**Hand-over note after the customer visit: electric rotary table**

The customer builds small assembly cells. Parts are turned over between two stations by air-driven units, which slam and cannot stop part-way. They want a compact electric rotary table actuator, 1,500 a year.

**Motion**
- 0.32 N m at the table, up to 280 deg/s. Tooling inertia up to 0.004 kg m², accelerated at 3,000 deg/s².
- Normal swing 90 degrees. Each end is trimmed by hand by at least 1.5 degrees either way and must repeat within ±0.02 degrees. In between, 0.5 degrees of play is acceptable.
- Some stations need 270 degrees from the same basic unit.
- With power on, it holds against 2 N m while tool screws are tightened. No hold is needed with power off, but the setter must then be able to turn it by hand from either side without opening it.

**Loads at the tool face:** 78 N thrust, 78 N radial, 2 N m tilting.

**Fit**
- Tool face 42 mm above the base, nothing higher. Plan 105 x 105 mm, leads apart. Mass under 700 g.
- A 6 mm air hose passes through the centre.
- Existing tooling: rim 42 h8, recess 18 H8, six M4 on a 32 mm circle, 3 H8 dowel slot at 16 mm radius.
- Existing machine plates: two bolts 52 mm apart about the axis, M5 from above or M6 from below; 15 H8 centring bore underneath.

**Supply:** 24 V DC, 14 W peak with the separate controller. At least 250 mm of lead, ending in the customer's keyed 12-way plug. A tug on the leads must not reach the connections inside.

**Surroundings:** dry indoor hall, two shifts, no regreasing for two years.

**Our means:** general machining, gear cutting, sheet work, moulding and assembly in house; outside suppliers for castings, profiles, forgings, pressings, heat treatment, plating, electronics and catalogue drive parts.

**Design reasoning**

**What the 42 mm height decides**

The tooling inertia asks 0.004 kg m² x 52.4 rad/s² = 0.21 N m, or about 0.25 N m with the unit's own turning parts. That is inside the 0.32 N m rating. Top speed is 280 deg/s, or 46.7 rpm. A small stepper on 24 V still pulls usefully at about 2,000 rpm, so I can use a reduction near 45.

The obvious layout puts the motor under the table. A 20 mm stepper with enough torque is 40 mm long, which leaves 2 mm for everything else and blocks the air hose. The motor has to lie down.

Two belt stages could give 45:1, each 6.7:1. From a 16-tooth pulley that means 107 teeth and 68 mm diameter, twice. A worm gear does 30:1 in one step, turns the axis through 90 degrees and leaves the wheel's centre open, so I take that.

With the motor in line with the worm, the length is 37 mm over the worm bearings, about 10 for a coupling, 40 for the motor and 18 for encoder and plugs. That is 105 mm before any end cover. I lay the motor beside the worm instead, in the front of the housing, and join them with a 1.5:1 toothed belt. The shafts are 49.9 mm apart; a single pair of gears across that gap would be far taller than the 32 mm housing.

**Torque from motor to table**

The motor is a bought NEMA 8 stepper. I count on 0.025 N m at low speed and 0.020 N m at 2,100 rpm, which is 46.7 x 45. The worm has one start, module 0.8 and an 8 degree lead. At a friction of 0.15 the mesh is 46% efficient. With 95% for the belt and 0.003 N m lost in the bearings:

- low speed: (0.025 x 1.5 x 0.95 - 0.003) x 30 x 0.46 = 0.45 N m
- top speed: (0.020 x 1.5 x 0.95 - 0.003) x 30 x 0.46 = 0.35 N m

The controller limits the table to 0.32 N m.

A lower lead would lock better but waste more torque. At 8 degrees the worm just holds itself at a friction of 0.15 and lets go below about 0.13, so I don't call it a brake. The motor holds the position.

The belt is 3 mm wide with 2 mm pitch. The motor's 0.025 N m at a 5.1 mm pitch radius is 4.9 N. Pulling the motor away from the worm with 12 N puts 6 N in each run, so the slack run keeps about 3.5 N. The motor hangs on a 1.5 mm laser-cut steel plate with slotted holes. A force gauge hooks into an eye in the plate while its two M3 screws are locked.

Worm and wheel are both 420 stainless, hardened on the teeth. Like metals gall, so the worm gets hard chrome and the wheel nickel with PTFE. The wheel is hobbed straight through, without a throat. That keeps it a plain turned and hobbed piece, but the teeth touch at a point and will wear sooner than a throated pair.

**Carrying the tool on a hollow spindle**

The wheel is also the spindle, with an 8 mm bore. One bearing alone would leave tilting to its internal play. I put a 6804 above the teeth and a 6801 below, with centres 17.2 mm apart. A radial 78 N at the tool face loads the upper one with 78 x 32.2 / 17.2 = 146 N, and 2 N m of tilting adds 116 N. Together that is 262 N, against a static rating above 2 kN.

The 6804 takes thrust both ways. A turned cover clamps its outer ring and the table's nose its inner ring. In both places 0.2 mm stays free, so the screws clamp the ring and not the housing or spindle. The 6801 floats.

Tightening a tool screw with 2 N m puts 2 / 0.0121 = 165 N along the worm. A 695 bearing at the right takes that; I allow it 215 N. A sleeve and a threaded ring clamp its outer ring, so the clamping force bypasses the balls. At the left a 685 floats against a 40 N wave spring. The spring pushes the worm toward the 695, so in one direction that bearing carries 165 + 40 = 205 N. Running thrust is only 0.32 / 0.0121 = 26 N, so the spring keeps the play out in normal work.

**Ends that repeat better than the gear**

The mesh needs about 0.06 mm of play, which at 12.1 mm radius is 0.28 degrees. The gear cannot give ±0.02 degrees. A stop inside the cover, at 13.7 mm radius, would have to repeat within 0.005 mm. At 39 mm radius the same angle is 0.014 mm, so the stops go outside: two hardened C45 arms on the table's rim, each meeting its own M5 bolt in a bar at the rear. Turning a bolt by 1.4 mm trims its end by 2 degrees. With a bolt backed off that far, the arm still passes the bar's screw head by 0.2 mm.

For the wide swing, arms and bar come off. A small screw under the table then runs in a 310 degree groove in the cover.

The bolts are no buffers. At full speed the rated inertia carries 0.5 x 0.004 x 4.89² = 0.048 J, so the controller slows down before contact. At 3,000 deg/s² that takes 280² / (2 x 3,000) = 13 degrees. It starts 15 degrees ahead and meets the bolt at 10 deg/s, with less than 0.0001 J. To know where the bolts are, it seeks both at 10 deg/s after power-on and after each trim. With arms and bar off, it seeks the two ends of the groove instead, at the same speed.

**Housing and small parts at 1,500 a year**

A die-casting tool is hard to justify at this number, and milling the motor's tunnel from solid wastes metal and time. I extrude the body in 6063 with the 79 mm tunnel in it, then mill the bores. Laser-cut 5052 plates close the ends. Cover, table and stop bar are 6061, turned or milled. Small moulds are reasonable for the encoder housing, the rubber grommet and the connector boot.

The encoder sits on the motor's tail: a magnet in a brass cup and a sensor board, 800 counts a turn, or 360 / (800 x 45) = 0.01 degrees at the table. It doesn't see play in the belt or mesh.

Two 5 mm leads leave through the grommet in the right plate. A tie on each jacket bears on the grommet's inner lip and takes a tug. The plugs sit 8 mm inside the open right end. No cable turns with the table.

**Building it from both ends**

The spring, the worm with its bearings, the sleeve and the ring go in from the right. The spindle drops in from above with a slight turn, followed by cover and table. The motor, built up with plate and encoder, slides in from the left; then come the pulley and belt, and the tensioning. The harness plugs in from the right, the plates are screwed on, and the stop parts and label go on last. For service, the left plate gives access to the belt and the right one to the plugs.

**Check against the brief**

- Torque and speed: not shown yet. The 0.35 N m at 280 deg/s is only 9% above the 0.32, and rests on a motor torque and a friction that both need a test. If the friction is above about 0.17, the motor must give more torque.
- Acceleration: met by calculation, about 0.25 of 0.32 N m.
- Swing: met, 90 degrees with ±2 of trim, and 310 without the stops.
- End repeatability of ±0.02 degrees: to be tested.
- Play in between: to be tested; the mesh gives 0.28 degrees when new.
- Holding 2 N m with power on: open. The bearing passes only narrowly, with 205 N of the 215 N allowed, so the spring's 40 N has to be measured. The 215 N alone would be 2.6 N m at the table; with the spring's share the limit is about 2.1 N m in one direction. The motor also needs the mesh's friction: without any, it would have to hold 2 / 45 = 0.044 N m. It has 0.036 only with both windings at a full 0.6 A; the controller's sine currents give 0.71 of that, and at rest they are lowered to 0.77, which leaves 0.036 x 0.71 x 0.77 = 0.020 N m. The mesh then needs a friction of at least 0.07; I count on 0.15, which needs the test named above. If it comes out too low, the resting current must go up or the worm's lead down.
- Turning by hand: met, with a screwdriver slot behind a 6 mm hole at each side.
- Thrust, radial and tilting load: met. The 6804 gets 262 N and the 6801 78 x 15 / 17.2 + 116 = 184 N. Even with the thrust and the mesh's 165 N added in full, both stay below half their static ratings of 2 kN and about 0.9 kN.
- Hose: met, 8 mm bore.
- Height: met, table face at 42 mm and all else below it.
- Plan: met, 92 mm across the bar and 92.5 mm front to rear with the bolts backed out.
- Tooling and machine faces: met in size, but missed for existing tools that fit over the rim. The arms interrupt the rim at two places, 18 mm wide each and 0.5 mm below the tool face, so a tool that fits over the rim needs gaps there while they are on, and a wall under 2.5 mm thick to turn past the bar. Before the version with arms is released, I have to settle with the customer which tools do so, and whether these may be altered like that or centred in the 18 H8 recess instead, where the table's screw heads leave 2 mm of depth for a spigot.
- Mass: met. I specify 610 g from a piece-by-piece estimate, and the first unit gets weighed.
- Supply: 0.020 N m at 2,100 rpm is 4.4 W, the windings lose 2.3 W and the encoder takes 0.75 W. That leaves about 6.5 W of the 14 for the controller; to be tested with it.
- Leads: met in length, about 290 mm. They end in a keyed 12-way plug, but I still have to ask the customer for the type and keying of his. The tug is to be tested.
- Two years without regreasing: to be tested, and my main doubt because of the point contact. The customer has to tell me the number of swings for that test; if wear takes the play past 0.5 degrees, the wheel needs a throat. That takes a hob as small as the worm, and a housing that lets the worm go in last, because a throated wheel can't drop in past it.
- Volume: the processes suit 1,500 a year; not costed.

Other thin places are 1.4 mm of housing behind the belt pocket, 0.5 mm between that pocket and the bottom of the bar's left screw hole, 1 mm between the right one and the threaded ring's bore, and 0.75 mm of table between the arm and tool threads. Only the lead exit is sealed, so the unit must stay in a dry hall.

design.py (build123d, millimetres) builds the pieces and their assembly, and ends with product, the parts list, where each made piece names the folder of its shop programs. Its other words: bodies: what moves as one, the first standing still; joins: how the copies of a body hold; joints: a tree, each at 0 in the pose drawn; stops: copies that meet at the end of a range; couples: gears, screws, belts and cables; springs: their two ends; cables: drawn only; order: each copy with the way it comes from, and how far; show: about six seconds of the product at work; stands: false if it is held, hung or bolted down; mounted: what a wall, door or bench holds; carries: the load of its use; yearly: how many are made in a year; spec: the ratings, loads, sizes and flows of such a product; drives: what moves each axis; tools: tool points with their payload. Part 1 of 2:

FILE: design.py
"""Electric rotary table with 90 degree external stoppers.

A 20 mm stepper drives a worm through a toothed belt (1.5 : 1); the worm wheel (30 : 1) carries a hollow table.
The origin lies on the table's axis at the base. Pieces on the worm's and the motor's axis are built along their own z.
"""
from math import acos, cos, pi, radians, sin, sqrt, tan

from build123d import *


# Threads and lead-ins
PITCH = {2: 0.4, 2.5: 0.45, 3: 0.5, 4: 0.7, 5: 0.8, 6: 1, 15: 1}
CORE = {2: 1.6, 2.5: 2.05, 3: 2.5, 4: 3.3, 5: 4.2, 6: 5.2, 15: 14}
CLEAR = {2: 2.2, 2.5: 2.7, 5: 5.5}
WIDE = {2: 2.5, 2.5: 2.9, 3: 3.5, 5: 5.3, 15: 15.5}  # holes that are cut by laser or drilled in a jig
POINT = 0.3  # length of a drill's point, in diameters
LEAD_IN = 0.3
EDGE = 0.5

# The h8 and H8 faces of table and cover are cut under and over, and come into tolerance with their anodising
PILOT_UNDER, RECESS_OVER = 0.03, 0.02

# Body
FRONT, REAR, LEFT, RIGHT, HEIGHT = -51, 25, -40, 39, 32
BODY_R = 3
RELIEF, RAMP = 0.2, 0.3  # the seating bands stand proud of the other faces
CHANNEL, BAND_IN, BAND_OUT, FLUTE = 8.3, 9.5, 16.7, 0.6  # a fine flute runs along each side of the channel
SOLE_FRONT, SOLE_REAR, HEEL = -12.2, 9.9, 17.5
WALL, CAVITY_REAR, CAVITY_R = 2, -18, 2  # motor cavity
PORT_R, PORT_BLEND = 2.5, 0.8  # bosses for the side plates' screws
MOUNTS = [(-26, 0), (26, 0)]
MOUNT_THREAD, MOUNT_CBORE, MOUNT_CBORE_DEPTH = 12, 9, 5.5
CENTRING_D, CENTRING_DEPTH = 15, 7
DOWEL_W, DOWEL_RUN, DOWEL_DEPTH = 3, 2, 4  # slots 3 H8 for ISO 2338 dowels
TOP_DOWEL_R, TOP_DOWEL_ANGLE, TOP_DOWEL_DEPTH = 28, 135, 3.8
SOLE_DOWEL_X = -15
WORM_Y, AXIS_Z = 14.8, 16

# Side plates and label
PLATE_T, PLATE_INSET, PLATE_R = 2, 0.3, 2.5
PORT_INSET, PORT_THREAD = 2.8, 7
LEFT_PORTS = [(FRONT + PORT_INSET, PORT_INSET), (REAR - PORT_INSET, HEIGHT - PORT_INSET)]
RIGHT_PORTS = [(y, HEIGHT - z) for y, z in LEFT_PORTS]
OVERRIDE_D = 6
NUT_ROOM_D, NUT_ROOM = 11, 1.2  # recess in the left plate for the pulley nut
LABEL_W, LABEL_H, LABEL_T, LABEL_Z = 20, 14, 0.1, 15

# Shielded ball bearings: bore, outside, width, inner ring's outside, outer ring's bore
MAIN_BEARING = (20, 32, 7, 23.8, 24.3)
LOWER_BEARING = (12, 21, 5, 14.9, 15.3)
WORM_BEARING = (5, 11, 5, 6.9, 7.2)  # on the left: it floats in its seat
THRUST_BEARING = (5, 13, 4, 7.6, 7.9)  # on the right: both rings are clamped; 215 N of thrust at most, or 2.6 N m on the table
MAIN_Z, LOWER_Z, WORM_BEARING_X = 23.5, 7.3, 14  # the lower bearing floats in its seat
MAIN_JOURNAL_D, LOWER_JOURNAL_D = MAIN_BEARING[0] + 0.01, LOWER_BEARING[0] + 0.01  # m5; all outer rings slide into H7 seats
LEFT_JOURNAL_D, RIGHT_JOURNAL_D = WORM_BEARING[0] - 0.005, THRUST_BEARING[0] + 0.005  # g5, clamped by the pulley nut, and k5
CLAMP_GAP = 0.2  # left under the cover and over the spindle, so that both clamp a main bearing of any width from 6.88 to 7
MAIN_TOP, LOWER_TOP = MAIN_Z + MAIN_BEARING[2], LOWER_Z + LOWER_BEARING[2]
WORM_BEARING_END, THRUST_BEARING_END = WORM_BEARING_X + WORM_BEARING[2], WORM_BEARING_X + THRUST_BEARING[2]
MAIN_SHOULDER_D, WORM_SHOULDER_D, WORM_BORE_D = 29.5, 9.6, 11.3  # these bear on the outer rings only, the second through the spring and the sleeve
RING_RELIEF = 0.3
CHAMBER_D, CHAMBER_Z, CHAMBER_TOP = 27, 11.5, MAIN_Z - EDGE  # room of the wheel and its grease
WORM_SEAT_END = -13
# A wave spring behind the left bearing takes the play out of both with 40 N; the rated torque thrusts with 26 N
SPRING_BORE, SPRING_D, SPRING_FREE, SPRING_L = 9, 10.8, 3, 1.5
SPRING_X = -WORM_BEARING_END - SPRING_L

# Worm gear: one right-hand start on 30 teeth
MODULE, WHEEL_TEETH, HELIX, SHIFT, PRESSURE_ANGLE = 0.8, 30, 8, -0.25, 20
BACKLASH = 0.1  # the coats of worm and wheel leave 0.06, or 0.3 degrees at the table
WHEEL_PITCH_D = MODULE * WHEEL_TEETH / cos(radians(HELIX))
WHEEL_OD = WHEEL_PITCH_D + 2 * (1 + SHIFT) * MODULE
WHEEL_LEAD = pi * WHEEL_PITCH_D / tan(radians(HELIX))
WORM_PITCH_D = 2 * WORM_Y - WHEEL_PITCH_D - 2 * SHIFT * MODULE
WORM_OD, WORM_ROOT_D = WORM_PITCH_D + 2 * MODULE, WORM_PITCH_D - 2.5 * MODULE
WORM_LEAD = pi * WHEEL_PITCH_D / WHEEL_TEETH
WORM_GAP = WORM_LEAD / 2 - 2.5 * MODULE * tan(radians(PRESSURE_ANGLE))  # width of the groove's floor

# Worm wheel
FACE_W = 5
FACE_LOW, FACE_HIGH = AXIS_Z - FACE_W / 2, AXIS_Z + FACE_W / 2
WHEEL_TOP, WHEEL_NECK_D, WHEEL_COLLAR_D, WHEEL_COLLAR_T, WHEEL_FOOT_D = 34, 18.5, 22, 1, 14.4
WHEEL_THREAD = 6

# Worm, joint, bearing holder and retainer
WORM_HALF, RUN_OUT_D, RUN_OUT_END, WORM_NECK_D = 7, 3.7, 11.5, 6.6
WORM_FLAT, WORM_FLAT_END, WORM_THREAD_END, JOURNAL_START = 2, -33.3, -37, -36.6
WORM_THREAD_D = 4.96  # M5 6g: the left bearing passes over it freely
STUB_D, STUB_START, STUB_END, PRESS = 4, THRUST_BEARING_END - 0.3, 24, 0.02
JOINT_D, JOINT_SOCKET, JOINT_PILOT_D, JOINT_BODY = 6.8, 6.8, 3.8, 10
SLEEVE_D, SLEEVE_BORE, SLEEVE_END = THRUST_BEARING[1] - 0.05, 11, 31
SLEEVE_L = SLEEVE_END - THRUST_BEARING_END
RETAINER_D, RETAINER_L, RETAINER_SLOT, RETAINER_THREAD, THREAD_LEAD = 15, 5, 2.5, 13, 0.7

# Override: a screwdriver slot just inside each side plate
STEM_D, SLOT_W, SLOT_DEPTH = 5, 1.5, 1.5
WORM_START, JOINT_END = LEFT - PLATE_T / 2, RIGHT + PLATE_T / 2

# Belt drive, 2 mm pitch (2GT)
BELT_PITCH, BELT_LENGTH, BELT_W, BELT_BACK, BELT_CORD = 2, 140, 3, 0.6, 0.25
MOTOR_TEETH, WORM_TEETH = 16, 24
TOOTH_R, TOOTH_DEPTH, TOOTH_FLARE, TOOTH_TIP_R = 0.6, 0.76, 12, 0.15  # 2GT groove: round floor, flared flanks, rounded tips
MOTOR_PULLEY_D, WORM_PULLEY_D = (teeth * BELT_PITCH / pi - 2 * BELT_CORD for teeth in (MOTOR_TEETH, WORM_TEETH))
BELT_RUN = (BELT_LENGTH - BELT_PITCH * (MOTOR_TEETH + WORM_TEETH) / 2) / 2
CENTRES = (BELT_RUN + sqrt(BELT_RUN**2 - (WORM_PULLEY_D - MOTOR_PULLEY_D) ** 2 / 2)) / 2
BELT_X, WORM_PULLEY_W, SLIP = -35.5, 3.8, 0.03
WORM_PULLEY_X = BELT_X - WORM_PULLEY_W / 2
FLANGE_D, FLANGE_T, COLLAR_BORE, COLLAR_D, COLLAR_T = 16.5, 0.5, 5.1, 6.8, 0.6
COLLAR_X = WORM_PULLEY_X + WORM_PULLEY_W
COLLAR_L = -WORM_BEARING_END - COLLAR_X
MOTOR_PULLEY_W, MOTOR_HUB_D, MOTOR_HUB_L, SET_SCREW_L = 5, 11, 4, 4
SET_SCREW_Z = MOTOR_PULLEY_W + MOTOR_HUB_L / 2
BELT_POCKET_D, BELT_POCKET_X = 17.6, -32.6

# Motor, NEMA 8, and its plate
MOTOR_X, MOTOR_Y = -27, WORM_Y - CENTRES
MOTOR_W, MOTOR_L, BELL_L, MOTOR_HOLES, MOTOR_THREAD = 20, 40, 7, 16, 3.5
MOTOR_PILOT_D, MOTOR_PILOT_L, MOTOR_BOSS_D, MOTOR_BOSS_L = 15, 1.5, 10, 1
SHAFT_D, SHAFT_L, SHAFT_TAIL, SHAFT_FLAT, SHAFT_FLAT_L, ROTOR_D = 4, 11, 5, 1.5, 9, 10
MOTOR_PULLEY_X = MOTOR_X - SHAFT_L  # flush with the end of the shaft
OUTLET_W, OUTLET_L, OUTLET_H, OUTLET_Z = 6, 3, 0.3, MOTOR_L - BELL_L / 2  # where the windings' four wires leave the rear bell
MOTOR_CORNERS = [(a * MOTOR_HOLES / 2, b * MOTOR_HOLES / 2) for a, b in ((1, 1), (-1, 1), (-1, -1), (1, -1))]
MOTOR_PLATE_T, MOTOR_PLATE_H, MOTOR_PLATE_FRONT, MOTOR_PLATE_REAR = 1.5, 27.3, -11, 27.5
MOTOR_PLATE_CUT, MOTOR_PLATE_R, EYE_X, EYE_D = 4.5, 4, 14.5, 3
TENSION_SCREWS, TENSION_RUN, TENSION_THREAD = [(-12.5, AXIS_Z - 10), (-12.5, AXIS_Z + 10)], 2, 7
SEAT_REAR, SEAT_R, WASHER_T = -6.5, 3.5, 0.5

# Encoder on the motor's tail
ENCODER_X = MOTOR_X + MOTOR_L
ENCODER_W, ENCODER_R, ENCODER_L, ENCODER_WALL, DRAFT, PILOT_PLAY = 21, 2.5, 10, 1.5, 1, 0.2
ENCODER_SCREWS, ENCODER_PEGS, PEG_D, PEG_L = MOTOR_CORNERS[::2], MOTOR_CORNERS[1::2], 2, 1.5
BOARD_T, BOARD_X, BOARD_WING = 1.6, ENCODER_X + ENCODER_L, 5  # the wing carries the motor's socket
HUB_D, HUB_L, MAGNET_D, MAGNET_T, BOND = 8, 6, 6, 2.5, 0.04
MAGNET_X = ENCODER_X + SHAFT_TAIL  # it stops against the end of the shaft

# Plugs and sockets, JST ZH
WAY, SOCKET_T, SOCKET_H, SOCKET_WALL, SOCKET_DEPTH, PLUG_GRIP = 1.5, 3.5, 4.5, 0.5, 3, 2
PIN_D, PIN_L, PIN_HOLE, KEY_W, PLUG_TIGHT = 0.5, 3, 0.7, 1, 0.04
MOTOR_WAYS, ENCODER_WAYS, ENCODER_SOCKET_Y, PINS_OFF = 4, 6, 4.5, 0.45
MOTOR_SOCKET_X, MOTOR_SOCKET_Y = 13.3, -4.5
WINDING_PITCH, WINDING_HOLE = 2, 0.8
WINDING_PADS = [(MOTOR_SOCKET_X, (k + 1) * WINDING_PITCH) for k in range(MOTOR_WAYS)]
CORE_D, CORE_BEND, CORE_BOW = 0.9, 4.5, 2  # 26 AWG

# Bearing cover
BOSS_D, BOSS_H, COVER_BORE = 43 - PILOT_UNDER, 3.5, 26  # boss 43 h8
COVER_SCREW_R, COVER_SCREW_ANGLE, NOTCH_W, NOTCH_FLOOR = 19, 42, 5.2, 1.7
COVER_ANGLES = [COVER_SCREW_ANGLE, 180 - COVER_SCREW_ANGLE, 180 + COVER_SCREW_ANGLE, -COVER_SCREW_ANGLE]
COVER_SCREWS = [(COVER_SCREW_R * cos(radians(a)), COVER_SCREW_R * sin(radians(a))) for a in COVER_ANGLES]
COVER_THREAD = 5.5
STROKE, FREE_STROKE = 90, 310  # with and without the external stoppers
ORIGIN_R, ORIGIN_ANGLE, ORIGIN_THREAD, ORIGIN_SEAT_D = 13.7, 90, 3.7, 4.4
GROOVE_W, GROOVE_DEPTH, GROOVE_START = 4.4, 1.3, ORIGIN_ANGLE + (STROKE - FREE_STROKE) / 2

# Table
TABLE_D, TABLE_T, TABLE_TOP, BORE_D = 42 - PILOT_UNDER, 6, 42, 8  # rim 42 h8
TABLE_Z = TABLE_TOP - TABLE_T
RECESS_D, RECESS_DEPTH, TABLE_HUB_D = 18 + RECESS_OVER, 4.5, 25  # recess 18 H8
TABLE_NOSE_D = 23.4  # bears on the main bearing's inner ring
TOOL_HOLES = [(p.position.X, p.position.Y) for p in PolarLocations(32 / 2, 6)]
TABLE_SCREWS = [(p.position.X, p.position.Y) for p in PolarLocations(12.5 / 2, 6, 30)]
TABLE_DOWEL_R, TABLE_DOWEL_ANGLE, TABLE_DOWEL_W = 16, 30, DOWEL_W + RECESS_OVER  # slot 3 H8
TABLE_ANGLE = 5  # off the left stop

# Arms
ARM_ANGLES = [180, 180 + STROKE]
ARM_SEAT, ARM_TOP = 19, 41.5
ARM_L, ARM_W, ARM_ROOT_T, ARM_HEAD_T = 25, 16, 5.5, 8.5
ARM_HEAD_X, ARM_HEAD_D, ARM_BLEND, ARM_STEP_X, ARM_CHAMFER = 20.5, 20, 4, 14, 1
ARM_SCREWS, ARM_SCREW_Z, ARM_CBORE, ARM_GRIP = [-4, 4], 38.2, 5.8, 19.5
ARM_SCREW_D, ARM_THREAD = 2.5, 6.2  # 0.75 of wall stays beside the tool threads, and 0.95 underneath

# Stopper holder
HOLDER_L, HOLDER_FRONT, HOLDER_REAR, HOLDER_H, HOLDER_RELIEF_R = 92, 20, 33, 9, 23.5
FOOT_X, FOOT_Y, FOOT_R, FOOT_T, FOOT_SLANT, FOOT_STEP = 30, 13.5, 4.25, 3, 30, 18
FOOT_BLEND_IN, FOOT_BLEND_OUT, HOLDER_SCREW_L = 4, 2.5, 8
HOLDER_THREAD = 6.2  # flat-bottomed, to keep a wall over the worm bore
HOLDER_SCREWS = [(-FOOT_X, FOOT_Y), (FOOT_X, FOOT_Y)]
ADJUSTERS, ADJUSTER_Z, ADJUSTER_L, ADJUSTER_SINK = [-39, 39], 37, 30, 5.8

# Grommet, leads, boot and connector
LEAD_D, LEAD_Y, LEAD_PITCH = 5, -43, 9
MOTOR_LEAD_Z, ENCODER_LEAD_Z = AXIS_Z - LEAD_PITCH / 2, AXIS_Z + LEAD_PITCH / 2
GROMMET_W, GROMMET_H, GROMMET_R, GROMMET_LIP, GROMMET_FRONT = 15, 21, 4, 1.5, -7.3
NECK_H, NECK_REAR, NECK_R = 18, 6, 3
INNER_LIP_T, INNER_LAP, JACKET_END = 2.5, 3, 33  # the inner lip laps the plate above, below and behind the leads
INNER_LIP_NOSE, INNER_LIP_FRONT, INNER_LIP_WAIST, INNER_LIP_EARS = 20.4, -5.8, -3.5, -2  # narrower between the body's screw bosses
GROMMET_HOLE, SQUEEZE = 4.5, 0.2  # the rubber between leads and slot is squeezed by 15 %
TIE_W, TIE_T, TIE_HEAD, TIE_HEAD_H = 2.5, 1, 4.5, 3.5  # a tie on each jacket, behind the grommet, takes a pull on the lead
BOOT_ROWS = [(0, 12, 7, 3.4), (15, 12.5, 7.5, 3.4), (42, 24, 20, 3), (75, 24, 20, 3)]  # along, wide, high, corner
BOOT_WALL, BOOT_BLEND, BOOT_STRETCH = 1, 5, 0.3
BOOT_AT, BOOT_HEADING, BOOT_RISE, BOOT_ROLL = (1, 114, 6), 143.5, 17, -58
CONNECTOR_L, NOSE_W, NOSE_H, NOSE_L, CONTACT_PITCH = 16, 18, 14, 11, 2.5  # 12 ways, two rows


def rounded(corners):
    """A face from corners (x, y) or (x, y, radius)."""
    with BuildSketch() as face:
        Polygon(*[corner[:2] for corner in corners], align=None)
        for x, y, radius in [corner for corner in corners if len(corner) == 3]:
            fillet(face.vertices().sort_by_distance((x, y, 0))[0], radius)
    return face.sketch


def turned(profile):
    """A solid of revolution about z from corners (diameter, z)."""
    with BuildPart() as solid:
        with BuildSketch(Plane.XZ):
            Polygon(*[(d / 2, z) for d, z in profile], align=None)
        revolve(axis=Axis.Z)
    return solid.part


def drill_depth(d, depth):
    """Depth of the core hole under a blind thread."""
    return depth + 1.5 * PITCH[d] + 0.1


def tapped(d, depth, point=POINT):
    """The room of a blind tapped hole that runs toward -z: thread, core hole and drill point."""
    core, floor = CORE[d], -drill_depth(d, depth)
    return turned([(0, 0), (d, 0), (d, -depth), (core, -depth), (core, floor), (0, floor - point * core)])


def along_x(x, y=0, z=0, turn=0):
    """Lays a piece's z along +x, its x along +y."""
    return Pos(x, y, z) * Plane.YZ.location * Rot(0, 0, turn)


FLIP = Rot(180, 0, 0)


def involute_gear(module, teeth, outer_d, helix, shift, backlash):
    """Section of a hobbed wheel, with a tooth on +x."""
    pitch_r = module * teeth / cos(radians(helix)) / 2
    pressure = radians(PRESSURE_ANGLE)
    base_r, root_r = pitch_r * cos(pressure), pitch_r - (1.25 - shift) * module
    half = (pi / 2 + 2 * shift * tan(pressure) - backlash / module) / teeth + tan(pressure) - pressure

    def flank(r, side, middle):
        roll = acos(min(base_r / r, 1))
        angle = middle + side * (half - tan(roll) + roll)
        return r * cos(angle), r * sin(angle)

    first = max(base_r, root_r)
    radii = [first + (outer_d / 2 - first) * k / 4 for k in range(5)]
    with BuildSketch() as section:
        with BuildLine():
            for tooth in range(teeth):
                middle, step = 2 * pi * tooth / teeth, 2 * pi / teeth
                for side in (-1, 1):
                    if first > root_r:
                        Line(flank(root_r, side, middle), flank(first, side, middle))
                    Spline(*[flank(r, side, middle) for r in radii])
                RadiusArc(flank(outer_d / 2, -1, middle), flank(outer_d / 2, 1, middle), -outer_d / 2)
                RadiusArc(flank(root_r, 1, middle), flank(root_r, -1, middle + step), -root_r)
        make_face()
    return section.sketch


# ---------------------------------------------------------------- housing

def body_section():
    """Outline of the extrusion in y and z."""
    low, high, flute = RELIEF, HEIGHT - RELIEF, (CHANNEL + BAND_IN) / 2
    return [(FRONT, low, BODY_R), (SOLE_FRONT - RAMP, low), (SOLE_FRONT, 0), (SOLE_REAR, 0), (SOLE_REAR + RAMP, low),
            (HEEL - RAMP, low), (HEEL, 0), (REAR, 0, BODY_R), (REAR, high, BODY_R),
            (BAND_OUT + RAMP, high), (BAND_OUT, HEIGHT), (BAND_IN, HEIGHT), (flute, HEIGHT - FLUTE), (CHANNEL, high),
            (-CHANNEL, high), (-flute, HEIGHT - FLUTE), (-BAND_IN, HEIGHT), (-BAND_OUT, HEIGHT), (-BAND_OUT - RAMP, high),
            (FRONT, high, BODY_R)]


def cavity_section():
    """The motor cavity of the extrusion, with a screw boss in each front corner."""
    floor, boss = RELIEF + WALL, 2 * PORT_INSET
    lower = [(FRONT + WALL, boss, PORT_BLEND), (FRONT + boss, boss, PORT_R), (FRONT + boss, floor, PORT_BLEND), (CAVITY_REAR, floor, CAVITY_R)]
    return lower + [(y, HEIGHT - z, r) for y, z, r in reversed(lower)]


def seat_section():
    """The motor plate's seat: the cavity, carried on toward the rear."""
    floor, start = RELIEF + WALL, CAVITY_REAR - CAVITY_R
    return [(start, floor), (SEAT_REAR, floor, SEAT_R), (SEAT_REAR, HEIGHT - floor, SEAT_R), (start, HEIGHT - floor)]


def make_body():
    main_d, lower_d, worm_d, thrust_d = MAIN_BEARING[1], LOWER_BEARING[1], WORM_BEARING[1], THRUST_BEARING[1]
    core_d, core_end = CORE[RETAINER_D], RIGHT - drill_depth(RETAINER_D, RETAINER_THREAD)
    wheel_bore = turned([
        (0, 0), (CENTRING_D + 2 * LEAD_IN, 0), (CENTRING_D, LEAD_IN), (CENTRING_D, CENTRING_DEPTH),
        (lower_d, CENTRING_DEPTH), (lower_d, CHAMBER_Z - LEAD_IN), (lower_d + 2 * LEAD_IN, CHAMBER_Z), (CHAMBER_D, CHAMBER_Z), (CHAMBER_D, CHAMBER_TOP),
        (MAIN_SHOULDER_D, CHAMBER_TOP), (MAIN_SHOULDER_D, MAIN_Z), (main_d, MAIN_Z),
        (main_d, HEIGHT - LEAD_IN), (main_d + 2 * LEAD_IN, HEIGHT), (0, HEIGHT)])
    worm_bore = turned([
        (0, LEFT), (WORM_SHOULDER_D, LEFT), (WORM_SHOULDER_D, SPRING_X), (worm_d, SPRING_X),
        (worm_d, WORM_SEAT_END), (WORM_BORE_D, WORM_SEAT_END + POINT * (WORM_BORE_D - worm_d)), (WORM_BORE_D, WORM_BEARING_X),
        (thrust_d, WORM_BEARING_X), (thrust_d, core_end - POINT * (core_d - thrust_d)), (core_d, core_end),
        (core_d, RIGHT - RETAINER_THREAD), (RETAINER_D, RIGHT - RETAINER_THREAD), (RETAINER_D, RIGHT), (0, RIGHT)])
    port, tension, cover, holder = tapped(2.5, PORT_THREAD), tapped(3, TENSION_THREAD), tapped(2.5, COVER_THREAD), tapped(5, HOLDER_THREAD, point=0)
    outline, cavity, seat = rounded(body_section()), rounded(cavity_section()), rounded(seat_section())
    with BuildPart() as body:
        with BuildSketch(Plane.YZ.offset(LEFT)):
            add(outline)
            add(cavity, mode=Mode.SUBTRACT)
        extrude(amount=RIGHT - LEFT)
        # gear bores
        add(wheel_bore, mode=Mode.SUBTRACT)
        with Locations(along_x(0, WORM_Y, AXIS_Z)):
            add(worm_bore, mode=Mode.SUBTRACT)
        # belt pocket and seat of the motor plate
        with BuildSketch(Plane.YZ.offset(LEFT)):
            with Locations(((WORM_Y + CAVITY_REAR) / 2, AXIS_Z)):
                SlotCenterToCenter(WORM_Y - CAVITY_REAR, BELT_POCKET_D)
        extrude(amount=BELT_POCKET_X - LEFT, mode=Mode.SUBTRACT)
        with BuildSketch(Plane.YZ.offset(LEFT)):
            add(seat)
        extrude(amount=MOTOR_X - LEFT, mode=Mode.SUBTRACT)
        with Locations(*[along_x(MOTOR_X, y, z) * FLIP for y, z in TENSION_SCREWS]):
            add(tension, mode=Mode.SUBTRACT)
        with Locations(*[along_x(LEFT, y, z) * FLIP for y, z in LEFT_PORTS], *[along_x(RIGHT, y, z) for y, z in RIGHT_PORTS]):
            add(port, mode=Mode.SUBTRACT)
        # mounting: M5 bolts from above, or M6 from below
        with Locations(*[(x, y, HEIGHT) for x, y in MOUNTS]):
            CounterBoreHole(CORE[6] / 2, MOUNT_CBORE / 2, MOUNT_CBORE_DEPTH)
        with Locations(*[(x, y, HEIGHT - RELIEF) for x, y in MOUNTS]):
            CounterSinkHole(MOUNT_CBORE / 2, MOUNT_CBORE / 2 + LEAD_IN, 2 * LEAD_IN, counter_sink_angle=90)
        with Locations(*MOUNTS):
            Hole(6 / 2, MOUNT_THREAD)
        with BuildSketch(Plane.XY.offset(HEIGHT)):
            with PolarLocations(TOP_DOWEL_R, 1, TOP_DOWEL_ANGLE):
                SlotCenterToCenter(DOWEL_RUN, DOWEL_W)
        extrude(amount=-TOP_DOWEL_DEPTH, mode=Mode.SUBTRACT)
        with BuildSketch():
            with Locations((SOLE_DOWEL_X, 0)):
                SlotCenterToCenter(DOWEL_RUN, DOWEL_W)
        extrude(amount=DOWEL_DEPTH, mode=Mode.SUBTRACT)
        # threads for the bearing cover and the stopper holder
        with Locations(*[(x, y, HEIGHT) for x, y in COVER_SCREWS]):
            add(cover, mode=Mode.SUBTRACT)
        with Locations(*[(x, y, HEIGHT) for x, y in HOLDER_SCREWS]):
            add(holder, mode=Mode.SUBTRACT)
    return body.part


def side_plate(ports, slotted):
    """A side plate, lying with the body's y along its x; the right one is slotted for the grommet."""
    front, rear, low, high = FRONT + PLATE_INSET, REAR - PLATE_INSET, PLATE_INSET, HEIGHT - PLATE_INSET
    corners = [(front, low, PLATE_R), (rear, low, PLATE_R), (rear, high, PLATE_R), (front, high, PLATE_R)]
    if slotted:
        top, bottom, end = AXIS_Z + NECK_H / 2, AXIS_Z - NECK_H / 2, LEAD_Y + NECK_REAR
        corners += [(front, top, EDGE), (end, top, NECK_R), (end, bottom, NECK_R), (front, bottom, EDGE)]
    outline = rounded(corners)
    with BuildPart() as plate:
        extrude(outline, PLATE_T)
        with Locations(*ports):
            Hole(WIDE[2.5] / 2)
        with Locations((WORM_Y, AXIS_Z)):
            Hole(OVERRIDE_D / 2)
    return plate.part


def make_left_plate():
    blank = side_plate(LEFT_PORTS, slotted=False)
    with BuildPart() as plate:
        add(blank)
        with Locations((WORM_Y, AXIS_Z, PLATE_T)):
            Hole(NUT_ROOM_D / 2, NUT_ROOM)
    return plate.part


def make_right_plate():
    return side_plate(RIGHT_PORTS, slotted=True)


def cover_spigot():
    """The cover's turned underside from the spigot's end outward; z = 0 is the body's top."""
    spigot_d, end = MAIN_BEARING[1] - SLIP, MAIN_TOP - HEIGHT
    return [(spigot_d - 2 * LEAD_IN, end), (spigot_d, end + LEAD_IN), (spigot_d, CLAMP_GAP), (BOSS_D, CLAMP_GAP)]


def make_bearing_cover():
    """Its spigot is centred in the main bearing's seat and stands on the outer ring; the rim stays clear of the body, so the screws clamp the ring.

    Its groove limits the origin bolt's travel.
    """
    end = MAIN_TOP - HEIGHT
    ring = turned([
        *cover_spigot(), (BOSS_D, BOSS_H - LEAD_IN), (BOSS_D - 2 * LEAD_IN, BOSS_H), (COVER_BORE, BOSS_H),
        (COVER_BORE, end + RING_RELIEF), (MAIN_SHOULDER_D, end + RING_RELIEF), (MAIN_SHOULDER_D, end)])
    with BuildPart() as cover:
        add(ring)
        with BuildSketch(Plane.XY.offset(BOSS_H)):
            with BuildLine(mode=Mode.PRIVATE) as track:
                CenterArc((0, 0), ORIGIN_R, GROOVE_START, FREE_STROKE)
            SlotArc(track.wire(), GROOVE_W)
        extrude(amount=-GROOVE_DEPTH, mode=Mode.SUBTRACT)
        with BuildSketch(Plane.XY.offset(NOTCH_FLOOR)):
            with Locations(*[Rot(0, 0, angle) for angle in COVER_ANGLES]):
                SlotCenterPoint((BOSS_D / 2, 0), (COVER_SCREW_R, 0), NOTCH_W)
        extrude(amount=BOSS_H, mode=Mode.SUBTRACT)
        with Locations(*COVER_SCREWS):
            Hole(WIDE[2.5] / 2)
    return cover.part


# ---------------------------------------------------------------- table and stoppers

def make_table():
    """Its own z = 0 is the underside of the disc. The nose stands on the main bearing's inner ring, and the socket's floor clear of the spindle."""
    nose, socket, floor = MAIN_TOP - TABLE_Z, WHEEL_TOP + CLAMP_GAP - TABLE_Z, TABLE_T - RECESS_DEPTH
    socket_d = MAIN_JOURNAL_D + SLIP
    disc = turned([
        (socket_d + 2 * LEAD_IN, nose), (TABLE_NOSE_D, nose), (TABLE_NOSE_D, nose + RING_RELIEF), (TABLE_HUB_D, nose + RING_RELIEF),
        (TABLE_HUB_D, 0), (TABLE_D - 2 * EDGE, 0), (TABLE_D, EDGE), (TABLE_D, TABLE_T - EDGE), (TABLE_D - 2 * EDGE, TABLE_T),
        (RECESS_D + 2 * EDGE, TABLE_T), (RECESS_D, TABLE_T - EDGE), (RECESS_D, floor), (BORE_D, floor), (BORE_D, socket),
        (socket_d, socket), (socket_d, nose + LEAD_IN)])
    arm_thread, origin_thread = tapped(ARM_SCREW_D, ARM_THREAD), tapped(2, ORIGIN_THREAD)
    with BuildPart() as table:
        add(disc)
        # tool face: six M4 and a dowel slot
        with Locations(*[(x, y, TABLE_T) for x, y in TOOL_HOLES]):
            CounterSinkHole(4 / 2, 4 / 2 + LEAD_IN, TABLE_T, counter_sink_angle=90)
        with BuildSketch(Plane.XY.offset(TABLE_T)):
            with PolarLocations(TABLE_DOWEL_R, 1, TABLE_DOWEL_ANGLE):
                SlotCenterToCenter(DOWEL_RUN, TABLE_DOWEL_W)
        extrude(amount=-DOWEL_DEPTH, mode=Mode.SUBTRACT)
        with Locations(*TABLE_SCREWS):
            Hole(CLEAR[2.5] / 2)
        # a flat with two threads for each arm
        for angle in ARM_ANGLES:
            with Locations(Rot(0, 0, angle) * Pos(ARM_SEAT, 0, 0)):
                Box(TABLE_D, TABLE_D, 2 * TABLE_T, align=(Align.MIN, Align.CENTER, Align.CENTER), mode=Mode.SUBTRACT)
            with Locations(*[Rot(0, 0, angle) * along_x(ARM_SEAT, y, ARM_SCREW_Z - TABLE_Z) for y in ARM_SCREWS]):
                add(arm_thread, mode=Mode.SUBTRACT)
        # seat and thread of the origin bolt
        with Locations(Rot(0, 0, ORIGIN_ANGLE) * Pos(ORIGIN_R, 0, 0) * FLIP):
            Cylinder(ORIGIN_SEAT_D / 2, -nose, align=(Align.CENTER, Align.CENTER, Align.MIN), mode=Mode.SUBTRACT)
            add(origin_thread, mode=Mode.SUBTRACT)
    return table.part


def arm_outline():
    """A straight root and a round head, whose flank meets the adjuster bolt."""
    with BuildSketch() as outline:
        Rectangle(ARM_HEAD_X, ARM_W, align=(Align.MIN, Align.CENTER))
        with Locations((ARM_HEAD_X, 0)):
            Circle(ARM_HEAD_D / 2)
        fillet(outline.vertices().filter_by_position(Axis.X, 1, ARM_HEAD_X), ARM_BLEND)
        split(bisect_by=Plane.YZ.offset(ARM_L), keep=Keep.BOTTOM)
    return outline.sketch


def make_arm():
    """Its own origin lies on the top edge of the root; x points outward."""
    outline, drop = arm_outline(), ARM_HEAD_T - ARM_ROOT_T
    with BuildPart() as arm:
        extrude(outline, ARM_HEAD_T, dir=(0, 0, -1))
        with BuildSketch(Plane.XZ):
            Polygon((0, -ARM_HEAD_T), (ARM_STEP_X + drop, -ARM_HEAD_T), (ARM_STEP_X, -ARM_ROOT_T), (0, -ARM_ROOT_T), align=None)
        extrude(amount=ARM_HEAD_D, both=True, mode=Mode.SUBTRACT)
        chamfer(arm.faces().sort_by(Axis.X)[-1].edges().filter_by(Axis.Y), ARM_CHAMFER)
        with Locations(*[along_x(ARM_L, y, ARM_SCREW_Z - ARM_TOP) for y in ARM_SCREWS]):
            CounterBoreHole(WIDE[ARM_SCREW_D] / 2, ARM_CBORE / 2, ARM_L - ARM_GRIP)
    return arm.part


def holder_outline():
    """The bar with its two feet, relieved in the middle for the table."""
    slant = radians(FOOT_SLANT)
    touch = (FOOT_X - FOOT_R * cos(slant), FOOT_Y - FOOT_R * sin(slant))
    heel = touch[0] - (HOLDER_FRONT - touch[1]) * tan(slant)
    with BuildSketch() as outline:
        with Locations((0, HOLDER_FRONT)):
            Rectangle(HOLDER_L / 2, HOLDER_REAR - HOLDER_FRONT, align=(Align.MIN, Align.MIN))
        with BuildLine():
            Polyline(touch, (heel, HOLDER_FRONT), (FOOT_X + FOOT_R, HOLDER_FRONT), (FOOT_X + FOOT_R, FOOT_Y))
            ThreePointArc((FOOT_X + FOOT_R, FOOT_Y), (FOOT_X, FOOT_Y - FOOT_R), touch)
        make_face()
        fillet(outline.vertices().sort_by_distance((heel, HOLDER_FRONT, 0))[0], FOOT_BLEND_IN)
        fillet(outline.vertices().sort_by_distance((FOOT_X + FOOT_R, HOLDER_FRONT, 0))[0], FOOT_BLEND_OUT)
        chamfer(outline.vertices().group_by(Axis.X)[-1], EDGE)
        mirror(about=Plane.YZ)
        Circle(HOLDER_RELIEF_R, mode=Mode.SUBTRACT)
    return outline.sketch


def make_stopper_holder():
    """Its own origin lies on the table's axis, level with its underside."""
    outline = holder_outline()
    with BuildPart() as holder:
        extrude(outline, HOLDER_H, dir=(0, 0, 1))
        with Locations((0, FOOT_STEP, FOOT_T)):
            Box(HOLDER_L, FOOT_STEP, HOLDER_H, align=(Align.CENTER, Align.MAX, Align.MIN), mode=Mode.SUBTRACT)
        chamfer(holder.faces().sort_by(Axis.Z)[-1].edges(), LEAD_IN)
        with Locations(*HOLDER_SCREWS):
            Hole(CLEAR[5] / 2)
        with Locations(*[Pos(x, HOLDER_FRONT, ADJUSTER_Z - HEIGHT) * Rot(90, 0, 0) for x in ADJUSTERS]):
            CounterSinkHole(5 / 2, ADJUSTER_SINK / 2, HOLDER_REAR - HOLDER_FRONT, counter_sink_angle=90)
    return holder.part


# ---------------------------------------------------------------- worm gear

def wheel_profile(stock=0):
    """The wheel's turned outside from the foot up, in the body's heights, with stock on the two journals."""
    lower, upper, collar = LOWER_JOURNAL_D + 2 * stock, MAIN_JOURNAL_D + 2 * stock, MAIN_Z - WHEEL_COLLAR_T
    return [(lower - 2 * LEAD_IN, CENTRING_DEPTH), (lower, CENTRING_DEPTH + LEAD_IN), (lower, LOWER_TOP), (WHEEL_FOOT_D, LOWER_TOP),
            (WHEEL_FOOT_D, FACE_LOW), (WHEEL_OD, FACE_LOW), (WHEEL_OD, FACE_HIGH), (WHEEL_NECK_D, FACE_HIGH),
            (WHEEL_NECK_D, collar), (WHEEL_COLLAR_D, collar), (WHEEL_COLLAR_D, MAIN_Z), (upper, MAIN_Z),
            (upper, WHEEL_TOP - EDGE), (upper - 2 * EDGE, WHEEL_TOP)]


def make_worm_wheel():
    """Hollow spindle with the teeth cut on it. The hob can't sink a throat, so the teeth are helical"""
    spindle = turned([(BORE_D, CENTRING_DEPTH), *[p for p in wheel_profile() if p[0] != WHEEL_OD], (BORE_D, WHEEL_TOP)])
    section, thread = involute_gear(MODULE, WHEEL_TEETH, WHEEL_OD, helix=HELIX, shift=SHIFT, backlash=BACKLASH), tapped(2.5, WHEEL_THREAD)
    twist = 360 * FACE_W / WHEEL_LEAD
    with BuildPart() as wheel:
        with Locations(Pos(0, 0, FACE_LOW) * Rot(0, 0, -twist / 2)):
            add(Solid.extrude_linear_with_rotation(section.face(), (0, 0, 0), (0, 0, FACE_W), twist))
        Hole(BORE_D / 2)
        add(spindle)
        with Locations(*[(x, y, WHEEL_TOP) for x, y in TABLE_SCREWS]):
            add(thread, mode=Mode.SUBTRACT)
    return wheel.part


def worm_profile(stock=0):
    """The worm's turned outside from left to right, with stock on the journals and the stub."""
    left, right, stub = (d + 2 * stock for d in (LEFT_JOURNAL_D, RIGHT_JOURNAL_D, STUB_D + PRESS))
    rise, step = (WORM_OD - RUN_OUT_D) / 2, (WORM_NECK_D - RUN_OUT_D) / 2
    half = [(WORM_OD, WORM_HALF - rise), (RUN_OUT_D, WORM_HALF), (RUN_OUT_D, RUN_OUT_END), (WORM_NECK_D, RUN_OUT_END + step), (WORM_NECK_D, WORM_BEARING_X)]
    return [(WORM_THREAD_D - 2 * EDGE, WORM_START), (WORM_THREAD_D, WORM_START + EDGE), (WORM_THREAD_D, JOURNAL_START),
            (left, JOURNAL_START + stock + LEAD_IN), (left, -WORM_BEARING_X), *[(d, -z) for d, z in reversed(half)], *half,
            (right, WORM_BEARING_X), (right, STUB_START - 0.2), (right - 0.4, STUB_START), (stub, STUB_START),
            (stub, STUB_END - LEAD_IN), (stub - 2 * LEAD_IN, STUB_END)]


def make_worm():
    """Its own z = 0 is the middle of the mesh. The left end has the pulley's flat, an M5 thread and the override slot."""
    shaft = turned([(0, WORM_START), *worm_profile(), (0, STUB_END)])
    depth = (WORM_OD - WORM_ROOT_D) / 2 + 0.1
    floor, mouth = WORM_GAP / 2, WORM_GAP / 2 + depth * tan(radians(PRESSURE_ANGLE))
    root, turns = WORM_ROOT_D / 2, int(WORM_HALF / WORM_LEAD) + 1
    with BuildPart() as groove:
        with BuildLine() as path:
            Helix(WORM_LEAD, WORM_LEAD, WORM_PITCH_D / 2)
        with BuildSketch(Plane.XZ):
            Polygon((root, -floor), (root + depth, -mouth), (root + depth, mouth), (root, floor), align=None)
        sweep(path=path.wire(), is_frenet=True)
    with BuildPart() as worm:
        with Locations(Rot(0, 0, 90)):
            add(shaft)
        for turn in range(-turns, turns):
            with Locations((0, 0, turn * WORM_LEAD)):
                add(groove.part, mode=Mode.SUBTRACT)
        with Locations((WORM_FLAT, 0, WORM_START)):
            Box(STEM_D, STEM_D, WORM_FLAT_END - WORM_START, align=(Align.MIN, Align.CENTER, Align.MIN), mode=Mode.SUBTRACT)
        with Locations((0, 0, WORM_START)):
            Box(SLOT_W, 2 * STEM_D, 2 * SLOT_DEPTH, mode=Mode.SUBTRACT)
    return worm.part


def make_joint():
    """Pressed on the worm's stub: it locks the thrust bearing's inner ring and carries the second override slot."""
    length = JOINT_END - THRUST_BEARING_END
    shank = turned([
        (STUB_D + 2 * LEAD_IN, 0), (JOINT_D, 0), (JOINT_D, JOINT_BODY), (STEM_D, JOINT_BODY + (JOINT_D - STEM_D) / 2),
        (STEM_D, length - LEAD_IN), (STEM_D - 2 * LEAD_IN, length), (0, length),
        (0, JOINT_SOCKET + 1 + POINT * JOINT_PILOT_D), (JOINT_PILOT_D, JOINT_SOCKET + 1), (JOINT_PILOT_D, JOINT_SOCKET),
        (STUB_D, JOINT_SOCKET), (STUB_D, LEAD_IN)])
    with BuildPart() as joint:
        add(shank)
        with Locations((0, 0, length)):
            Box(SLOT_W, 2 * STEM_D, 2 * SLOT_DEPTH, mode=Mode.SUBTRACT)
    return joint.part


def make_bearing_holder():
    """A plain sleeve that holds the thrust bearing's outer ring against the body's shoulder."""
    end_d = SLEEVE_D - 2 * LEAD_IN
    return turned([(SLEEVE_BORE, 0), (end_d, 0), (SLEEVE_D, LEAD_IN), (SLEEVE_D, SLEEVE_L - LEAD_IN), (end_d, SLEEVE_L), (SLEEVE_BORE, SLEEVE_L)])


def make_bearing_retainer():
    """Threaded ring, M15 x 1. Its force goes through the holder and the outer ring into the body, and never through the balls."""
    ring = turned([
        (WORM_SHOULDER_D, 0), (RETAINER_D - 2 * THREAD_LEAD, 0), (RETAINER_D, THREAD_LEAD), (RETAINER_D, RETAINER_L - THREAD_LEAD),
        (RETAINER_D - 2 * THREAD_LEAD, RETAINER_L), (WORM_SHOULDER_D, RETAINER_L)])
    with BuildPart() as retainer:
        add(ring)
        with Locations((0, 0, RETAINER_L)):
            Box(RETAINER_SLOT, 2 * RETAINER_D, 2 * SLOT_DEPTH, mode=Mode.SUBTRACT)
    return retainer.part


# ---------------------------------------------------------------- belt drive

def pulley_section(teeth, d):
    """Section of a 2GT pulley, with a groove on +x."""
    centre, flare = d / 2 - TOOTH_DEPTH + TOOTH_R, radians(TOOTH_FLARE)
    foot = (centre - TOOTH_R * sin(flare), TOOTH_R * cos(flare))
    mouth = (foot[0] + TOOTH_DEPTH * cos(flare), foot[1] + TOOTH_DEPTH * sin(flare))
    with BuildSketch() as groove:
        with BuildLine():
            ThreePointArc(foot, (centre - TOOTH_R, 0), (foot[0], -foot[1]))
            Polyline(foot, mouth, (mouth[0], -mouth[1]), (foot[0], -foot[1]))
        make_face()
    with BuildSketch() as section:
        Circle(d / 2)
        with PolarLocations(0, teeth):
            add(groove.sketch, mode=Mode.SUBTRACT)
        fillet([corner for corner in section.vertices() if Vector(corner).length > d / 2 - 0.01], TOOTH_TIP_R)
    return section.sketch


def pulley_bore():
    """The worm pulley's D-shaped bore."""
    with BuildSketch() as bore:
        Circle((STEM_D + SLIP) / 2)
        split(bisect_by=Plane.YZ.offset(WORM_FLAT + SLIP), keep=Keep.BOTTOM)
    return bore.sketch


def make_worm_pulley():
    """A slice of toothed 2GT pulley stock."""
    teeth, bore = pulley_section(WORM_TEETH, WORM_PULLEY_D), pulley_bore()
    with BuildPart() as pulley:
        extrude(teeth, WORM_PULLEY_W, dir=(0, 0, 1))
        extrude(bore, WORM_PULLEY_W, dir=(0, 0, 1), mode=Mode.SUBTRACT)
    return pulley.part


def make_pulley_collar():
    """Inner flange of the worm pulley, on a sleeve that bears on the left bearing's inner ring."""
    return turned([(COLLAR_BORE, 0), (FLANGE_D, 0), (FLANGE_D, COLLAR_T), (COLLAR_D, COLLAR_T),
                   (COLLAR_D, COLLAR_L - LEAD_IN), (COLLAR_D - 2 * LEAD_IN, COLLAR_L), (COLLAR_BORE, COLLAR_L)])


def make_pulley_flange():
    with BuildPart() as flange:
        with BuildSketch():
            Circle(FLANGE_D / 2)
            Circle(WIDE[5] / 2, mode=Mode.SUBTRACT)
        extrude(amount=FLANGE_T)
    return flange.part


def make_motor_pulley():
    """A catalogue 2GT pulley without flanges; those of the worm pulley guide the belt."""
    teeth = pulley_section(MOTOR_TEETH, MOTOR_PULLEY_D)
    with BuildPart() as pulley:
        extrude(teeth, MOTOR_PULLEY_W, dir=(0, 0, 1))
        with BuildSketch(Plane.XY.offset(MOTOR_PULLEY_W)):
            Circle(MOTOR_HUB_D / 2)
        extrude(amount=MOTOR_HUB_L)
        Hole((SHAFT_D + SLIP) / 2)
        with Locations(along_x(MOTOR_HUB_D / 2, 0, SET_SCREW_Z)):
            Hole(2.5 / 2, MOTOR_HUB_D / 2)
    return pulley.part


def make_belt():
    """The belt's back, as it lies on the tips of both pulleys; the motor's axis is its origin. Its 70 teeth are left off"""
    lean = (WORM_PULLEY_D - MOTOR_PULLEY_D) / 2 / CENTRES
    with BuildPart() as belt:
        with BuildSketch():
            for more, mode in ((BELT_BACK, Mode.ADD), (0, Mode.SUBTRACT)):
                small, large = MOTOR_PULLEY_D / 2 + more, WORM_PULLEY_D / 2 + more
                a = [(-small * lean, side * small * sqrt(1 - lean**2)) for side in (1, -1)]
                b = [(CENTRES - large * lean, side * large * sqrt(1 - lean**2)) for side in (1, -1)]
                with BuildLine():
                    ThreePointArc(a[0], (-small, 0), a[1])
                    Line(a[1], b[1])
                    ThreePointArc(b[1], (CENTRES + large, 0), b[0])
                    Line(b[0], a[0])
                make_face(mode=mode)
        extrude(amount=BELT_W / 2, both=True)
    return belt.part


def make_motor_plate():
    """Guided by its seat, it is pulled forward by its eye to tension the belt; the motor's axis is its origin."""
    half = MOTOR_PLATE_H / 2
    lower = [(MOTOR_PLATE_FRONT, MOTOR_PLATE_CUT - half, 1), (MOTOR_PLATE_FRONT + MOTOR_PLATE_CUT, -half, 1), (MOTOR_PLATE_REAR, -half, MOTOR_PLATE_R)]
    outline = rounded(lower + [(x, -y, r) for x, y, r in reversed(lower)])
    with BuildPart() as plate:
        with BuildSketch():
            add(outline)
            with Locations(*[(y - MOTOR_Y, z - AXIS_Z) for y, z in TENSION_SCREWS]):
                SlotCenterToCenter(TENSION_RUN, WIDE[3], mode=Mode.SUBTRACT)
        extrude(amount=MOTOR_PLATE_T)
        Hole(WIDE[MOTOR_PILOT_D] / 2)
        with Locations(*MOTOR_CORNERS):
            Hole(WIDE[2] / 2)
        with Locations((EYE_X, 0)):
            Hole(EYE_D / 2)
    return plate.part


# ---------------------------------------------------------------- motor and encoder

def plug_section(ways, tight=0):
    """The part of a plug that enters its socket, with its key."""
    with BuildSketch() as section:
        Rectangle((ways + 1) * WAY - 2 * SOCKET_WALL + tight, SOCKET_T - 2 * SOCKET_WALL + tight)
        Rectangle(KEY_W, SOCKET_T / 2, align=(Align.CENTER, Align.MIN))
    return section.sketch


def ways_along(ways):
    return [(k - (ways - 1) / 2) * WAY for k in range(ways)]


def make_socket(ways):
    """Its own origin lies in the middle of the row of pins, on the board."""
    mouth = plug_section(ways)
    with BuildPart() as socket:
        with BuildSketch(), Locations((0, -PINS_OFF)):
            Rectangle((ways + 1) * WAY, SOCKET_T)
        extrude(amount=SOCKET_H)
        with BuildSketch(Plane.XY.offset(SOCKET_H)), Locations((0, -PINS_OFF)):
            add(mouth)
        extrude(amount=-SOCKET_DEPTH, mode=Mode.SUBTRACT)
        with BuildSketch(), Locations(*[(x, 0) for x in ways_along(ways)]):
            Circle(PIN_D / 2)
        extrude(amount=-PIN_L)
    return socket.part


def make_plug(ways):
    """Its own z = 0 is the socket's rim."""
    nose = plug_section(ways, PLUG_TIGHT)
    with BuildPart() as plug:
        extrude(nose, SOCKET_DEPTH, dir=(0, 0, -1))
        with BuildSketch():
            Rectangle((ways + 1) * WAY, SOCKET_T - SOCKET_WALL)
        extrude(amount=PLUG_GRIP)
    return plug.part


def make_motor_stator():
    """Two end bells and the lamination stack, with the outlet of the windings' wires; z = 0 is the mounting face."""
    with BuildPart() as stator:
        for start, length, corner in ((0, BELL_L, 1), (BELL_L, MOTOR_L - 2 * BELL_L, 2.5), (MOTOR_L - BELL_L, BELL_L, 1)):
            with BuildSketch(Plane.XY.offset(start)) as section:
                Rectangle(MOTOR_W, MOTOR_W)
                chamfer(section.vertices(), corner)
            extrude(amount=length)
        Cylinder(MOTOR_PILOT_D / 2, 2 * MOTOR_PILOT_L)
        with Locations((0, 0, MOTOR_L)):
            Cylinder(MOTOR_BOSS_D / 2, 2 * MOTOR_BOSS_L)
        Hole(SHAFT_D / 2 + 0.05)
        with Locations((0, 0, MOTOR_L / 2)):
            Cylinder(ROTOR_D / 2 + 0.1, MOTOR_L - 2 * BELL_L + 0.2, mode=Mode.SUBTRACT)
        with Locations(*MOTOR_CORNERS, *[(x, y, MOTOR_L) for x, y in ENCODER_SCREWS]):
            Hole(2 / 2, MOTOR_THREAD)
        with Locations((MOTOR_W / 2, 0, OUTLET_Z)):
            Box(2 * OUTLET_H, OUTLET_W, OUTLET_L)
    return stator.part


def make_motor_rotor():
    with BuildPart() as rotor:
        with BuildSketch(Plane.XY.offset(-SHAFT_L)):
            Circle(SHAFT_D / 2)
        extrude(amount=SHAFT_L + MOTOR_L + SHAFT_TAIL)
        chamfer(rotor.edges().filter_by(GeomType.CIRCLE), LEAD_IN)
        with Locations((0, 0, MOTOR_L / 2)):
            Cylinder(ROTOR_D / 2, MOTOR_L - 2 * BELL_L)
        with Locations((SHAFT_FLAT, 0, -SHAFT_L)):
            Box(SHAFT_D, SHAFT_D, SHAFT_FLAT_L, align=(Align.MIN, Align.CENTER, Align.MIN), mode=Mode.SUBTRACT)
    return rotor.part

def make_magnet_hub():
    """Brass cup that carries the encoder's magnet on the motor's tail."""
    bore, pocket, floor = SHAFT_D + BOND, MAGNET_D + BOND, HUB_L - MAGNET_T
    return turned([(bore + 2 * LEAD_IN, 0), (HUB_D, 0), (HUB_D, HUB_L - LEAD_IN), (HUB_D - 2 * LEAD_IN, HUB_L),
                   (pocket, HUB_L), (pocket, floor), (bore, floor), (bore, LEAD_IN)])


def make_encoder_housing():
    """A cup on the motor's rear boss; the board lies on its rim, located by two pegs."""
    with BuildPart() as housing:
        with BuildSketch(Plane.XY.offset(ENCODER_L)):
            RectangleRounded(ENCODER_W, ENCODER_W, ENCODER_R)
        extrude(amount=-ENCODER_L, taper=DRAFT)
        with BuildSketch(Plane.XY.offset(ENCODER_L)):
            Circle(ENCODER_W / 2 - ENCODER_WALL)
        extrude(amount=ENCODER_WALL - ENCODER_L, taper=DRAFT, mode=Mode.SUBTRACT)
        fillet(housing.edges().filter_by_position(Axis.Z, ENCODER_WALL - 0.1, ENCODER_WALL + 0.1), EDGE)
        Hole((MOTOR_BOSS_D + PILOT_PLAY) / 2)
        # screw holes, and cores under the pegs
        for corners, depth in ((ENCODER_SCREWS, ENCODER_L), (ENCODER_PEGS, ENCODER_L - ENCODER_WALL)):
            with BuildSketch():
                with Locations(*corners):
                    Circle(CLEAR[2] / 2 + depth * tan(radians(DRAFT)))
            extrude(amount=depth, taper=DRAFT, mode=Mode.SUBTRACT)
        with BuildSketch(Plane.XY.offset(ENCODER_L)):
            with Locations(*ENCODER_PEGS):
                Circle(PEG_D / 2)
        extrude(amount=PEG_L)
    return housing.part


def make_encoder_board():
    """Angle sensor underneath, facing the magnet; line driver and both sockets on top, facing the open right end of the body."""
    with BuildPart() as board:
        with BuildSketch(), Locations((BOARD_WING / 2, 0)):
            RectangleRounded(ENCODER_W + BOARD_WING, ENCODER_W, ENCODER_R)
        extrude(amount=BOARD_T)
        with Locations(*MOTOR_CORNERS):
            Hole(CLEAR[2] / 2)
        with Locations(*[(x, ENCODER_SOCKET_Y) for x in ways_along(ENCODER_WAYS)], *[(MOTOR_SOCKET_X, MOTOR_SOCKET_Y + y) for y in ways_along(MOTOR_WAYS)]):
            Hole(PIN_HOLE / 2)
        with Locations(*WINDING_PADS):
            Hole(WINDING_HOLE / 2)
    return board.part


# ---------------------------------------------------------------- leads

def grommet_blank():
    """The grommet without its holes: inner lip, neck in the plate's slot, outer lip."""
    def tab(front, rear, height, radius):
        return rounded([(front, -height / 2), (rear, -height / 2, radius), (rear, height / 2, radius), (front, height / 2)])

    rear = GROMMET_FRONT + GROMMET_W
    nose, ears = INNER_LIP_NOSE / 2, NECK_H / 2 + INNER_LAP
    lower = [(INNER_LIP_FRONT, -nose), (INNER_LIP_WAIST, -nose), (INNER_LIP_EARS, -ears), (NECK_REAR + INNER_LAP, -ears, GROMMET_R)]
    inner = rounded(lower + [(x, -y, *radius) for x, y, *radius in reversed(lower)])
    neck = tab(GROMMET_FRONT, NECK_REAR + SQUEEZE, NECK_H + 2 * SQUEEZE, NECK_R + SQUEEZE)
    outer = Pos(0, 0, PLATE_T) * tab(GROMMET_FRONT, rear, GROMMET_H, GROMMET_R)
    with BuildPart() as blank:
        extrude(inner, INNER_LIP_T, dir=(0, 0, -1))
        extrude(neck, PLATE_T, dir=(0, 0, 1))
        extrude(outer, GROMMET_LIP, dir=(0, 0, 1))
        chamfer(blank.faces().sort_by(Axis.Z)[-1].edges().sort_by(Axis.X)[1:], EDGE)
    return blank.part


def make_grommet():
    blank = grommet_blank()
    with BuildPart() as grommet:
        add(blank)
        with GridLocations(0, LEAD_PITCH, 1, 2):
            Hole(GROMMET_HOLE / 2)
    return grommet.part


def make_cable_tie():
    """Drawn tight round a lead, with its tail cut off; z = 0 is the side that bears on the grommet."""
    with BuildPart() as tie:
        with BuildSketch():
            Circle(LEAD_D / 2 + TIE_T)
        extrude(amount=-TIE_W)
        with Locations((LEAD_D / 2, 0, 0)):
            Box(TIE_HEAD_H, TIE_HEAD, TIE_HEAD, align=(Align.MIN, Align.CENTER, Align.MAX))
        Hole(LEAD_D / 2 - SQUEEZE)
    return tie.part


def boot_form(inset=0):
    """The boot's outside, or with inset its inside, along z from the neck to the mouth."""
    def between(a, b, t):
        ease = t * t * (3 - 2 * t)
        return a[0] + (b[0] - a[0]) * t, *(u + (v - u) * (t + ease) / 2 for u, v in zip(a[1:], b[1:]))

    taper = [between(*BOOT_ROWS[1:3], k / BOOT_BLEND) for k in range(BOOT_BLEND + 1)]
    with BuildPart() as form:
        for rows in (BOOT_ROWS[:2], taper, BOOT_ROWS[2:]):
            for z, wide, high, corner in rows:
                with BuildSketch(Plane.XY.offset(z)):
                    RectangleRounded(wide - 2 * inset, high - 2 * inset, corner - inset)
            loft()
    return form.part


def make_connector_boot():
    outside, inside = boot_form(), boot_form(BOOT_WALL)
    with BuildPart() as boot:
        add(outside)
        add(inside, mode=Mode.SUBTRACT)
    return boot.part


def make_connector():
    """Keyed two-row plug for the extension cable; z = 0 is the boot's mouth."""
    (_, wide, high, corner), inset = BOOT_ROWS[-1], BOOT_WALL - BOOT_STRETCH
    with BuildPart() as connector:
        with BuildSketch():
            RectangleRounded(wide - 2 * inset, high - 2 * inset, corner - inset)
        extrude(amount=-CONNECTOR_L)
        with BuildSketch():
            RectangleRounded(NOSE_W, NOSE_H, EDGE)
            with Locations((0, NOSE_H / 2)), GridLocations(2 * CONTACT_PITCH, 0, 3, 1):
                Rectangle(KEY_W, KEY_W, mode=Mode.SUBTRACT)
        extrude(amount=NOSE_L)
        with BuildSketch(Plane.XY.offset(NOSE_L)):
            with GridLocations(CONTACT_PITCH, 2 * CONTACT_PITCH, 6, 2):
                Rectangle(WAY, WAY)
        extrude(amount=-NOSE_L / 2, mode=Mode.SUBTRACT)
    return connector.part


def make_rating_label():
    with BuildPart() as label:
        with BuildSketch():
            RectangleRounded(LABEL_W, LABEL_H, 1)
        extrude(amount=LABEL_T)
    return label.part


# ---------------------------------------------------------------- standard parts

def make_screw(d, length, head, key, recess="hex"):
    """head: corners (diameter, z) above the bearing face; key: the recess, across flats and deep."""
    top = head[-1][1]
    blank = turned([(0, -length), (0.76 * d, -length), (d, 0.12 * d - length), (d, 0), *head, (0, top)])
    with BuildPart() as screw:
        add(blank)
        with BuildSketch(Plane.XY.offset(top)):
            if recess == "hex":
                RegularPolygon(key[0] / 2, 6, major_radius=False)
            else:
                for angle in (0, 90):
                    Rectangle(key[0], key[0] / 4, rotation=angle)
        extrude(amount=-key[1], mode=Mode.SUBTRACT)
    return screw.part


def make_cap_screw(d, length):
    """ISO 4762"""
    head, key = {2: (3.8, 1.5), 2.5: (4.5, 2), 3: (5.5, 2.5)}[d]
    return make_screw(d, length, [(head, 0), (head, 0.9 * d), (0.9 * head, d)], (key, 0.55 * d))


def make_captive_washer_screw(length):
    """ISO 10644: an M3 cap screw with its washer rolled on; z = 0 is under the washer."""
    return make_screw(3, length - WASHER_T, [(7, 0), (7, WASHER_T), (5.5, WASHER_T), (5.5, WASHER_T + 2.7), (4.9, WASHER_T + 3)], (2.5, 1.6))


def make_low_head_screw(length):
    """DIN 6912 M5"""
    return make_screw(5, length, [(8.5, 0), (8.5, 3.1), (7.7, 3.5)], (4, 2.2))
